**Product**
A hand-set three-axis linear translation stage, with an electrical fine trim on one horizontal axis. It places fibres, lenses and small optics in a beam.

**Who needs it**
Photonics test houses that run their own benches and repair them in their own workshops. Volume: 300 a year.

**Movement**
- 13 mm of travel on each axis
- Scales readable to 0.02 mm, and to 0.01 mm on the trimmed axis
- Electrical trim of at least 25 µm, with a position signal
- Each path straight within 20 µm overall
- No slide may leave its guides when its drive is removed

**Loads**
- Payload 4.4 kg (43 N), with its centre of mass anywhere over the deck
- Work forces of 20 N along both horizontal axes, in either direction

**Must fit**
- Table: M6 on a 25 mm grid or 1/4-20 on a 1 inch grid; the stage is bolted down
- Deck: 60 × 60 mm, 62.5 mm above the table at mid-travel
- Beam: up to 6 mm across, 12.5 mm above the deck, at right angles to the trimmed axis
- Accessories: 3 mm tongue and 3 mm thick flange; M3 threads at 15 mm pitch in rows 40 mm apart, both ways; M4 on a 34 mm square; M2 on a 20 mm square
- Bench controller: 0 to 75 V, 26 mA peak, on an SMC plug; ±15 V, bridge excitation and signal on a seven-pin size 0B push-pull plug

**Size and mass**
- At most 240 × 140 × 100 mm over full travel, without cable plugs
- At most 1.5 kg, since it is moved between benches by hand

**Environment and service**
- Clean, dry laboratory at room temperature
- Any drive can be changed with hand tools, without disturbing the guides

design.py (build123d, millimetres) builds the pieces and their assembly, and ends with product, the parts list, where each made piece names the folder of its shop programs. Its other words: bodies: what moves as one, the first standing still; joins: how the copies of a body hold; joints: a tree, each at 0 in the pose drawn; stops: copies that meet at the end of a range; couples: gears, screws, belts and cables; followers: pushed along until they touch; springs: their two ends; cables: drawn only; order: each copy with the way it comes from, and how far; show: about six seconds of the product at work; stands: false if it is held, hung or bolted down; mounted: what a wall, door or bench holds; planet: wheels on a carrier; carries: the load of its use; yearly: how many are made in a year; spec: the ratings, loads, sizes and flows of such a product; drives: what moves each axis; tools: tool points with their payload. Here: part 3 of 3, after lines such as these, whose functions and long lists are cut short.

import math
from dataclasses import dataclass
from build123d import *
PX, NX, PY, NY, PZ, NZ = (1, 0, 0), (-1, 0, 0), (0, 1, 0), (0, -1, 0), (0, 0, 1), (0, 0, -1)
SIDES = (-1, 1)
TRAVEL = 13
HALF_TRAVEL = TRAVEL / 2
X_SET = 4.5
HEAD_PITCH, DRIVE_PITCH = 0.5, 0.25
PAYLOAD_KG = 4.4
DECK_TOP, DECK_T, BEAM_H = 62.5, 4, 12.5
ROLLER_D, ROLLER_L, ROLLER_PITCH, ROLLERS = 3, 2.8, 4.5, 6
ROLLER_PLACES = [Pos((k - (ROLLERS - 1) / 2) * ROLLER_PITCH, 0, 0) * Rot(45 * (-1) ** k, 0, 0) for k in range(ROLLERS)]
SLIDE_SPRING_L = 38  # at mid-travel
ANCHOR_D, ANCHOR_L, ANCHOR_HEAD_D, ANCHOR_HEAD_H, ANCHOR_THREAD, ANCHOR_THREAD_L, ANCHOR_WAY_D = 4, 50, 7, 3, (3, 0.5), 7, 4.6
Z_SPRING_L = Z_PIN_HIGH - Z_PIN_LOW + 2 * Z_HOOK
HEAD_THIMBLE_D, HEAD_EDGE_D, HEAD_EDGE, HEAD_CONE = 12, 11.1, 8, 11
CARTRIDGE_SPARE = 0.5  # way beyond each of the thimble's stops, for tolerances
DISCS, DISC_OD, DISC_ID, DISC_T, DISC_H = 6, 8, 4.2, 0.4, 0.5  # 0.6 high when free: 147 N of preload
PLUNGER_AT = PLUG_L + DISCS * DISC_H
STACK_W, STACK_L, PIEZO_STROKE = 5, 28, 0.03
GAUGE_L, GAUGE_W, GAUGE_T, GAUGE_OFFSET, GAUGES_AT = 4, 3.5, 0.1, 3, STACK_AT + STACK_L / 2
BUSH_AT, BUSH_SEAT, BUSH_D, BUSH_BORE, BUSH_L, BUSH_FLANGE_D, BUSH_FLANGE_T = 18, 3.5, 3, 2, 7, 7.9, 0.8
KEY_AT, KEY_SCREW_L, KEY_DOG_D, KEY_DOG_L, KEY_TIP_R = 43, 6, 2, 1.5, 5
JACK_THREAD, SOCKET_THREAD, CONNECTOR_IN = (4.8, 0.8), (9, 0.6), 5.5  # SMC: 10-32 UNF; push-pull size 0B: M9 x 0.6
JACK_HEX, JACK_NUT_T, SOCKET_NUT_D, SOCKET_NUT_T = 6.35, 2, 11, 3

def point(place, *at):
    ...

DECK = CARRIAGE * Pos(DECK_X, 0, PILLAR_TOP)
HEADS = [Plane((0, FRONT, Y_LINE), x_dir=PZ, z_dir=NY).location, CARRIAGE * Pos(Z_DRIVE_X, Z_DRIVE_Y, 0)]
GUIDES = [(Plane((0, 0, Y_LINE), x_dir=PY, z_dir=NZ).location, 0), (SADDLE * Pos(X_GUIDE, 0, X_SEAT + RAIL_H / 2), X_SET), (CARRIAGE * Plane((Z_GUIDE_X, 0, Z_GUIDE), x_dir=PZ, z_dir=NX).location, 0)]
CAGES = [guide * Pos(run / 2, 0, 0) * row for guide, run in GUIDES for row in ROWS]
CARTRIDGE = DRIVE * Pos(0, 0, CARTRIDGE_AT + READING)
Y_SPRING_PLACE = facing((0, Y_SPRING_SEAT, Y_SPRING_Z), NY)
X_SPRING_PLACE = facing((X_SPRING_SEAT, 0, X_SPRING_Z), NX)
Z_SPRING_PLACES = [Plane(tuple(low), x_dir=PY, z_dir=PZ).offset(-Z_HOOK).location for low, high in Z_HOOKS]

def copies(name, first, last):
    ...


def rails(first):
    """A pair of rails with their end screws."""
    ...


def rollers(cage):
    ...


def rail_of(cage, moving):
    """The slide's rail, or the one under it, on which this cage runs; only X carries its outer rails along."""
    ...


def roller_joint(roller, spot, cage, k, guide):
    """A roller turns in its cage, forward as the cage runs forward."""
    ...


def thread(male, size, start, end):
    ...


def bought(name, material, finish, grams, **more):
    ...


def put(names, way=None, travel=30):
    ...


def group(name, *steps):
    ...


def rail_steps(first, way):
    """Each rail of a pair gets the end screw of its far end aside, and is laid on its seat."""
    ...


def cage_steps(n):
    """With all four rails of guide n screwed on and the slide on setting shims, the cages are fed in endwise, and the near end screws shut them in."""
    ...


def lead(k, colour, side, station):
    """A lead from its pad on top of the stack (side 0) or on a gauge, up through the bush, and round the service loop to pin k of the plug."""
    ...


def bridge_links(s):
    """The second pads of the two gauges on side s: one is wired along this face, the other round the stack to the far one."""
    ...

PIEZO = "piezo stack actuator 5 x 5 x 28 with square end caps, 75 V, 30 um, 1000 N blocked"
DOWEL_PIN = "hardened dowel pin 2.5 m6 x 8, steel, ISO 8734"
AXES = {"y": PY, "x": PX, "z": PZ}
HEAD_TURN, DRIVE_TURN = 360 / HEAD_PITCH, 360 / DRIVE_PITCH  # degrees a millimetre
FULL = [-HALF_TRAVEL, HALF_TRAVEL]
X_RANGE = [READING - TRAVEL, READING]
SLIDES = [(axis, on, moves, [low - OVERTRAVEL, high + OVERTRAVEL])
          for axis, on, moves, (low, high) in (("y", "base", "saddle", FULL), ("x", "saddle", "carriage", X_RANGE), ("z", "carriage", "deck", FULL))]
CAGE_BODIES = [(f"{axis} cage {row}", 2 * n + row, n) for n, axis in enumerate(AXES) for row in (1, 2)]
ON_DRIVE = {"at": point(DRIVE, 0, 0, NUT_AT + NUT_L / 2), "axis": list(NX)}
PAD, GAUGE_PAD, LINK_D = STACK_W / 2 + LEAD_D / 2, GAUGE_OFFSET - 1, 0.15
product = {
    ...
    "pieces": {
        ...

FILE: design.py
        "Stack cap": bought(PIEZO, "steel", "steel", 0.7),
        "Strain gauge": bought("foil strain gauge 350 ohm, gauge factor 2", "polyimide", "#c07820 plastic", 0.01),
        "Lead bush": bought("nylon shoulder bush 3 x 2 x 7, flange 7.9 x 0.8", "PA6", "white plastic", 0.07),
        "Disc spring": bought("disc spring DIN 2093 A, 8 x 4.2 x 0.4, 210 N", "spring steel 51CrV4", "phosphated, dark grey", 0.11, flexible=True),
        "Coaxial jack": bought("SMC coaxial bulkhead jack with board pins, 250 V, 1 A", "brass", "gold", 1.5, threads=[thread(True, JACK_THREAD, 0, -CONNECTOR_IN)]),
        "Jack nut": bought("panel nut 10-32 UNF", "brass", "gold", 0.3, threads=[thread(False, JACK_THREAD, 0, -JACK_NUT_T)]),
        "Gauge socket": bought("push-pull panel socket, size 0B, 7 board pins, 2.5 A", "brass", "satin chrome", 4, threads=[thread(True, SOCKET_THREAD, 0, -CONNECTOR_IN)]),
        "Socket nut": bought("round slotted panel nut M9x0.6", "brass", "nickel", 0.7, threads=[thread(False, SOCKET_THREAD, 0, -SOCKET_NUT_T)]),
        "Lead connector": bought("upright shrouded wire-to-board header, 7 ways at 1.25 mm with way 2 void, 125 V, 1 A", "PA6", "white plastic", 0.2),
        "Lead plug": bought("keyed crimp plug with friction lock, 7 ways at 1.25 mm, 125 V, 1 A", "PA6", "white plastic", 0.1),
        **{f"{axis} anchor screw": bought("shoulder screw 4 x 50, M3, stainless", "stainless steel", "stainless steel", 6.1, threads=[thread(True, ANCHOR_THREAD, -ANCHOR_L, -ANCHOR_L - ANCHOR_THREAD_L)]) for axis in "YX"},
        "Key screw": bought("set screw with dog point M3x6, ISO 4028", "stainless steel", "stainless steel", 0.2, threads=[thread(True, (3, 0.5), KEY_DOG_L, KEY_SCREW_L)]),
        "Hook pin": bought("grooved pin with neck DIN 1469, 2 x 8", "steel", "steel", 0.2),
        "Stop pin": bought(DOWEL_PIN, "steel", "ground steel", 0.3),
        "Dowel": bought(DOWEL_PIN, "steel", "ground steel", 0.3),
        "Z stop pin": bought("hardened dowel pin 4 m6 x 16, steel, ISO 8734", "steel", "ground steel", 1.6),
        "Contact ball": {"bought": "BALL 5"},
        "Inner rail screw": {"bought": "ISO4762 M3x10"},
        "Z rail screw": {"bought": "ISO4762 M3x8"},
        "Outer rail screw": {"bought": "ISO4762 M4x12", "finish": "zinc steel"},
        "Y preload screw": {"bought": "ISO4026 M3x6", "finish": "stainless steel"},
        "Preload screw": {"bought": "ISO4026 M3x5", "finish": "stainless steel"},
        "Housing screw": {"bought": "ISO4762 M2.5x20", "finish": "stainless steel"},
        "Foot screw": {"bought": "ISO4762 M2.5x25", "finish": "stainless steel"},
        "Arm screw": {"bought": "ISO10642 M3x6"},
        "Clamp screw": {"bought": "ISO4762 M3x10", "finish": "zinc steel"},
        "Deck screw": {"bought": "ISO7380 M3x8", "finish": "stainless steel"},
        "Cleat washer": {"bought": "ISO7089 M3", "finish": "zinc steel"},
        "Cleat screw": {"bought": "ISO4762 M3x8", "finish": "zinc steel"},
        "Thimble set screw": {"bought": "ISO4026 M3x6"},
        "Knob set screw": {"bought": "ISO4026 M2.5x10", "finish": "stainless steel"},
        "Sleeve screw": {"bought": "ISO10642 M2x4", "finish": "stainless steel"},
        "Cover screw": {"bought": "ISO10642 M3x8"},
        "Board screw": {"bought": "ISO4762 M2x5"},
        "Box screw": {"bought": "ISO4762 M2.5x20", "finish": "stainless steel"},
    },
    "bodies": {
        "base": ["Base-1", *rails(3), *copies("Outer rail screw", 1, 4), *copies("Y preload screw", 1, 2), "Stop pin-1", "Y spring-1", "Y cover-1", *copies("Cover screw", 1, 2),
                 "Clamp cap-1", *copies("Clamp screw", 1, 2), "Micrometer sleeve-1"],
        "saddle": ["Saddle-1", *rails(1), *rails(5), *copies("Inner rail screw", 1, 8), "Ball post-1", *copies("Contact ball", 1, 2), "Stop pin-2", "Y anchor screw-1", "X spring-1"],
        "carriage": ["X carriage-1", *rails(7), *copies("Outer rail screw", 5, 8), *copies("Preload screw", 1, 4), "X anchor screw-1", "Clamp cap-2", *copies("Clamp screw", 3, 4),
                     "Z housing-1", *copies("Dowel", 1, 2), *rails(11), *copies("Z rail screw", 5, 8), *copies("Housing screw", 1, 4), *copies("Hook pin", 1, 2), *copies("Z spring", 1, 2),
                     "Z foot-1", *copies("Foot screw", 1, 2), "Contact ball-3", "Drive stem-1", "Drive barrel-1", "Key screw-1", "Drive sleeve-1", "Sleeve screw-1", "Spindle nut-1", "Nut ring-1",
                     "Connector box-1", *copies("Box screw", 1, 2), "Coaxial jack-1", "Jack nut-1", "Gauge socket-1", "Socket nut-1",
                     "Amplifier board-1", "Board screw-1", "Lead connector-1", "Lead plug-1"],
        "deck": ["Z pillar-1", *rails(9), *copies("Z rail screw", 1, 4), *copies("Hook pin", 3, 4), "Z stop pin-1", "Z arm-1", *copies("Arm screw", 1, 2),
                 "Clamp cap-3", *copies("Clamp screw", 5, 6), "Micrometer sleeve-2",
                 "Deck-1", *copies("Deck screw", 1, 4), *copies("Cleat", 1, 2), *copies("Cleat washer", 1, 2), *copies("Cleat screw", 1, 2)],
        **{name: [f"Cage-{k}"] for name, k, n in CAGE_BODIES},
        **{roller.lower(): [roller] for name, k, n in CAGE_BODIES for roller in rollers(k)},
        "y spindle": ["Micrometer spindle-1"],
        "z spindle": ["Micrometer spindle-2"],
        "x spindle": ["Drive spindle-1", "Contact ball-4", "Thimble-1", "Thimble set screw-1", "Grip-1", "End knob-1", "Knob set screw-1"],
        "cartridge": ["Cartridge-1", "Thrust pad-1", "Lead bush-1", "Preload plug-1", "Piezo stack-1", *copies("Strain gauge", 1, 4), *copies("Disc spring", 1, DISCS)],
        "plunger": ["Plunger-1", "Plunger collar-1", "Stack cap-1"],
    },
    "joins": [
        *[[pin, seat, "press"] for pin, seat in (
            ("Stop pin-1", "Base-1"), ("Stop pin-2", "Saddle-1"), ("Z stop pin-1", "Z pillar-1"), ("Ball post-1", "Saddle-1"),
            ("Hook pin-1", "Z housing-1"), ("Hook pin-2", "Z housing-1"), ("Hook pin-3", "Z pillar-1"), ("Hook pin-4", "Z pillar-1"),
            ("Contact ball-1", "Ball post-1"), ("Contact ball-2", "Saddle-1"), ("Contact ball-3", "Z foot-1"), ("Contact ball-4", "Drive spindle-1"),
            ("Dowel-1", "X carriage-1"), ("Dowel-2", "X carriage-1"), ("Plunger-1", "Plunger collar-1"), ("Lead plug-1", "Lead connector-1"))],
        ["Grip-1", "Thimble-1", "press"],  # stretched on by 4 %
        ["Micrometer sleeve-1", "Clamp cap-1", "clamp"], ["Drive stem-1", "Clamp cap-2", "clamp"], ["Micrometer sleeve-2", "Clamp cap-3", "clamp"],
        *[[gauge, "Piezo stack-1", "glue"] for gauge in copies("Strain gauge", 1, 4)],
        *[[part, "Cartridge-1", "glue"] for part in ("Piezo stack-1", "Thrust pad-1", "Lead bush-1")],
        ["Stack cap-1", "Plunger collar-1", "glue"], ["Spindle nut-1", "Drive sleeve-1", "glue"],
        *[[screw, seat, "glue"] for screw, seat in (
            ("X anchor screw-1", "X carriage-1"), ("Y anchor screw-1", "Saddle-1"), ("Drive stem-1", "Drive barrel-1"), ("Drive barrel-1", "Drive sleeve-1"),
            ("Preload plug-1", "Cartridge-1"), ("Key screw-1", "Drive barrel-1"), ("Nut ring-1", "Spindle nut-1"),
            ("Thimble set screw-1", "Thimble-1"), ("Knob set screw-1", "End knob-1"), ("Coaxial jack-1", "Jack nut-1"), ("Gauge socket-1", "Socket nut-1"),
            ("Y preload screw-1", "Base-1"), ("Y preload screw-2", "Base-1"), ("Preload screw-1", "X carriage-1"), ("Preload screw-2", "X carriage-1"),
            ("Preload screw-3", "Z housing-1"), ("Preload screw-4", "Z housing-1"))],
        *[[part, "Amplifier board-1", "solder"] for part in ("Coaxial jack-1", "Gauge socket-1", "Lead connector-1")],
    ],
    "joints": [
        *[{"name": axis, "type": "slide", "on": on, "moves": moves, "at": point(guide, 0, 0, 0), "axis": list(AXES[axis]), "range": span} for (axis, on, moves, span), (guide, run) in zip(SLIDES, GUIDES)],
        *[{"name": name, "type": "slide", "on": SLIDES[n][1], "moves": name, "at": point(CAGES[k - 1], 0, 0, 0), "axis": list(AXES[SLIDES[n][0]]), "range": [v / 2 for v in SLIDES[n][3]]} for name, k, n in CAGE_BODIES],
        *[roller_joint(roller, spot, name, k, n) for name, k, n in CAGE_BODIES for roller, spot in zip(rollers(k), ROLLER_PLACES)],
        {"name": "y thimble", "type": "screw", "on": "base", "moves": "y spindle", "at": point(HEADS[0], 0, 0, HEAD_CONE), "axis": list(PY), "pitch": HEAD_PITCH, "range": [v * HEAD_TURN for v in FULL]},
        {"name": "z thimble", "type": "screw", "on": "deck", "moves": "z spindle", "at": point(HEADS[1], 0, 0, HEAD_CONE), "axis": list(NZ), "pitch": HEAD_PITCH, "range": [v * HEAD_TURN for v in FULL]},
        {"name": "x thimble", "type": "screw", "on": "carriage", "moves": "x spindle", **ON_DRIVE, "pitch": DRIVE_PITCH, "range": [v * DRIVE_TURN for v in X_RANGE]},
        {"name": "cartridge", "type": "slide", "on": "carriage", "moves": "cartridge", "at": point(CARTRIDGE, 0, 0, KEY_AT), "axis": list(NX), "range": [X_RANGE[0] - CARTRIDGE_SPARE, X_RANGE[1] + CARTRIDGE_SPARE]},
        {"name": "x piezo", "type": "slide", "on": "cartridge", "moves": "plunger", "at": point(CARTRIDGE, 0, 0, PLUNGER_AT), "axis": list(NX), "range": [0, PIEZO_STROKE]},
    ],
    "stops": [
        *[{"joint": axis, "at": end, "between": pair} for (axis, on, moves, span), pair in zip(SLIDES, (["Saddle-1", "Stop pin-1"], ["X carriage-1", "Stop pin-2"], ["Z housing-1", "Z stop pin-1"])) for end in span],
        {"joint": "x thimble", "at": X_RANGE[0] * DRIVE_TURN, "between": ["Drive spindle-1", "Spindle nut-1"]},
        {"joint": "x thimble", "at": X_RANGE[1] * DRIVE_TURN, "between": ["Thimble-1", "Drive sleeve-1"]},
    ],
    "couples": [
        *[{"follows": name, "drive": SLIDES[n][0], "ratio": 0.5, "friction": True, "planet": True, "between": [rollers(k)[0], rail_of(k, moving=True)]} for name, k, n in CAGE_BODIES],
        *[{"follows": roller.lower(), "drive": name, "ratio": math.degrees(2 / ROLLER_D), "friction": True, "planet": True, "between": [roller, rail_of(k, moving=False)]}
          for name, k, n in CAGE_BODIES for roller in rollers(k)],
    ],
    "followers": [
        {"joint": "y", "between": ["Contact ball-1", "Micrometer spindle-1"], "toward": -1},
        {"joint": "cartridge", "between": ["Thrust pad-1", "Contact ball-4"], "toward": -1},
        {"joint": "x", "between": ["Plunger-1", "Contact ball-2"], "toward": -1},
        {"joint": "z", "between": ["Micrometer spindle-2", "Contact ball-3"], "toward": -1},
    ],
    "springs": [
        {"copy": "Y spring-1", "from": ["base", point(Y_SPRING_PLACE, 0, 0, 0)], "to": ["saddle", point(Y_SPRING_PLACE, 0, 0, SLIDE_SPRING_L)]},
        {"copy": "X spring-1", "from": ["saddle", point(X_SPRING_PLACE, 0, 0, 0)], "to": ["carriage", point(X_SPRING_PLACE, 0, 0, SLIDE_SPRING_L - X_SET)]},
        *[{"copy": f"Z spring-{k}", "from": ["carriage", point(place, 0, 0, 0)], "to": ["deck", point(place, 0, 0, Z_SPRING_L)]} for k, place in enumerate(Z_SPRING_PLACES, 1)],
    ],
    "drives": [{"joint": "x piezo", "by": ["Piezo stack-1", "Stack cap-1"], "rated": 20, "peak": 850, "speed": 0.6}],
    "tools": [{"on": "Deck-1", "at": point(DECK, 0, 0, DECK_T + BEAM_H), "payload_kg": PAYLOAD_KG}],
    # Supply rails, all from the separate piezo controller, whose output switch is the stop:
    #   0 to 75 V, 26 mA peak into 11 uF at 10 Hz: coaxial jack, board, plug pins 1 and 2, red and black leads, stack
    #   +15 V and -15 V, 3 mA: gauge socket, instrumentation amplifier on the board
    #   bridge excitation, 4.5 V rms and 13 mA at most: gauge socket, board, plug pins 6 and 3, yellow and blue leads, gauges
    # Four enamelled links close the gauges into a bridge, with the two lengthwise ones in opposite arms.
    # The bridge's output comes back by the white and green leads to plug pins 4 and 5, is trimmed for zero and span, and is amplified for the gauge socket.
    "cables": [lead(k, *start) for k, start in enumerate((
        ("red", 0, BUSH_AT - 3), ("black", 0, BUSH_AT + 3), ("blue", 1, GAUGES_AT + GAUGE_PAD), ("white", 1, GAUGES_AT - GAUGE_PAD),
        ("green", -1, GAUGES_AT + GAUGE_PAD), ("yellow", -1, GAUGES_AT - GAUGE_PAD)))] + [link for s in SIDES for link in bridge_links(s)],

    # In each guide three rails are tightened against their shoulders at once, and the fourth when its preload is set
    "order": [
        put("Base-1"), put("Stop pin-1", PZ), *rail_steps(3, PZ), put(copies("Outer rail screw", 1, 4), NZ),
        group("saddle", put("Saddle-1"), put("Stop pin-2", PZ), put("Ball post-1", NY), put("Contact ball-1", NY), put("Contact ball-2", PX),
              *rail_steps(1, NZ), put(copies("Inner rail screw", 1, 4), NZ), *rail_steps(5, PZ), put(copies("Inner rail screw", 5, 8), PZ)),
        put("@saddle", PZ), *cage_steps(0), put(copies("Y preload screw", 1, 2), PX), put("Y cover-1", PY), put(copies("Cover screw", 1, 2), PY),
        # A return spring goes in on its greased shoulder screw, which is driven home
        group("y spring", put("Y anchor screw-1"), put("Y spring-1", PY, 60)), put("@y spring", NY, 70),
        group("carriage", put("X carriage-1"), put(copies("Dowel", 1, 2), NX), *rail_steps(7, NZ), put(copies("Outer rail screw", 5, 8), PZ)),
        put("@carriage", PZ), *cage_steps(1), put(copies("Preload screw", 1, 2), PY),
        group("x spring", put("X anchor screw-1"), put("X spring-1", PX, 60)), put("@x spring", NX, 80),
        group("z slide", put("Z housing-1"), put(copies("Hook pin", 1, 2), PX), *rail_steps(11, PX), put(copies("Z rail screw", 5, 8), PX),
              group("pillar", put("Z pillar-1"), put(["Z stop pin-1", *copies("Hook pin", 3, 4)], NX), *rail_steps(9, NX), put(copies("Z rail screw", 1, 4), NX), put(copies("Z spring", 1, 2), NX)),
              # The Z springs hang on the pillar; their lower hooks are drawn over the housing's pins, which stand free below it
              put("@pillar", PX), *cage_steps(2), put(copies("Preload screw", 3, 4), PY),
              group("foot", put("Z foot-1"), put("Contact ball-3", PZ)), put("@foot", NY), put(copies("Foot screw", 1, 2), NY),
              put("Z arm-1", PX), put(copies("Arm screw", 1, 2), PX)),
        put("@z slide", NX, 40), put(copies("Housing screw", 1, 4), NX),
        put(["Micrometer sleeve-1", "Micrometer spindle-1"], NY), put("Clamp cap-1", PZ), put(copies("Clamp screw", 1, 2), PZ),
        put(["Micrometer sleeve-2", "Micrometer spindle-2"], PZ), put("Clamp cap-3", NX), put(copies("Clamp screw", 5, 6), NX),
        group("drive", put("Drive barrel-1"), put("Drive stem-1", NX),
              group("cartridge", put("Cartridge-1"), put("Thrust pad-1", PX),
                    # The stack gets its gauges and its leads, with bush and plug on them, on the bench
                    group("stack", put(["Piezo stack-1", "Stack cap-1"]), put(copies("Strain gauge", 1, 2), NY), put(copies("Strain gauge", 3, 4), PY)),
                    put("@stack", PZ), put("Lead bush-1", PZ),
                    group("plunger", put("Plunger-1"), put("Plunger collar-1", NX, 50)), put("@plunger", NX),
                    *[put(disc, NX, 50) for disc in reversed(copies("Disc spring", 1, DISCS))], put("Preload plug-1", NX, 50)),
              put("@cartridge", PX, 100), put("Key screw-1", NZ),
              group("sleeve", put("Drive sleeve-1"), put("Spindle nut-1", NX, 40),
                    group("spindle", put("Drive spindle-1"), put("Contact ball-4", NX)), put("@spindle", NX, 60), put("Nut ring-1", PX)),
              put("@sleeve", PX), put("Sleeve screw-1", NZ),
              # The thimble is run in to its stop and turned to zero before its set screw is tightened
              put("Thimble-1", PX, 40), put("Thimble set screw-1", PZ), put("Grip-1", PX), put("End knob-1", PX), put("Knob set screw-1", NY),
              group("box", put("Connector box-1"), put(["Coaxial jack-1", "Gauge socket-1"], PZ), put(["Jack nut-1", "Socket nut-1"], NZ),
                    group("board", put("Amplifier board-1"), put("Lead connector-1", NZ)), put("@board", NZ), put("Board screw-1", NZ), put("Lead plug-1", NZ)),
              put("@box", PZ), put(copies("Box screw", 1, 2), PZ)),
        put("@drive", PX, 40), put("Clamp cap-2", PZ), put(copies("Clamp screw", 3, 4), PZ),
        # The deck is held with its key against one flank of the keyway while its screws are tightened
        put("Deck-1", PZ), put(copies("Deck screw", 1, 4), PZ), put(copies("Cleat", 1, 2), PZ), put(copies("Cleat washer", 1, 2), PZ), put(copies("Cleat screw", 1, 2), PZ),
    ],
    "show": [
        {"move": {"x thimble": -10 * DRIVE_TURN}, "seconds": 1.8},
        {"move": {"y thimble": HALF_TRAVEL * HEAD_TURN}, "seconds": 1.2},
        {"move": {"z thimble": HALF_TRAVEL * HEAD_TURN}, "seconds": 1.2},
        {"move": {"x thimble": 0, "y thimble": -5 * HEAD_TURN, "z thimble": -5 * HEAD_TURN}, "seconds": 1.8},
        {"move": {"y thimble": 0, "z thimble": 0}, "seconds": 0.8},
        {"move": {"x piezo": PIEZO_STROKE}, "seconds": 0.4},
    ],
    "carries": [{"on": ["Deck-1"], "newtons": 43}],
    "stands": False,
    "mounted": ["Base-1"],
    "spec": {
        "grams": 1250,
        "volts": 75,
        "work": [{"drive": f"{axis} thimble", "by": "finger", "out": axis, "travel": TRAVEL, "newtons": newtons} for axis, newtons in (("x", 20), ("y", 20), ("z", 43))],
    },
}
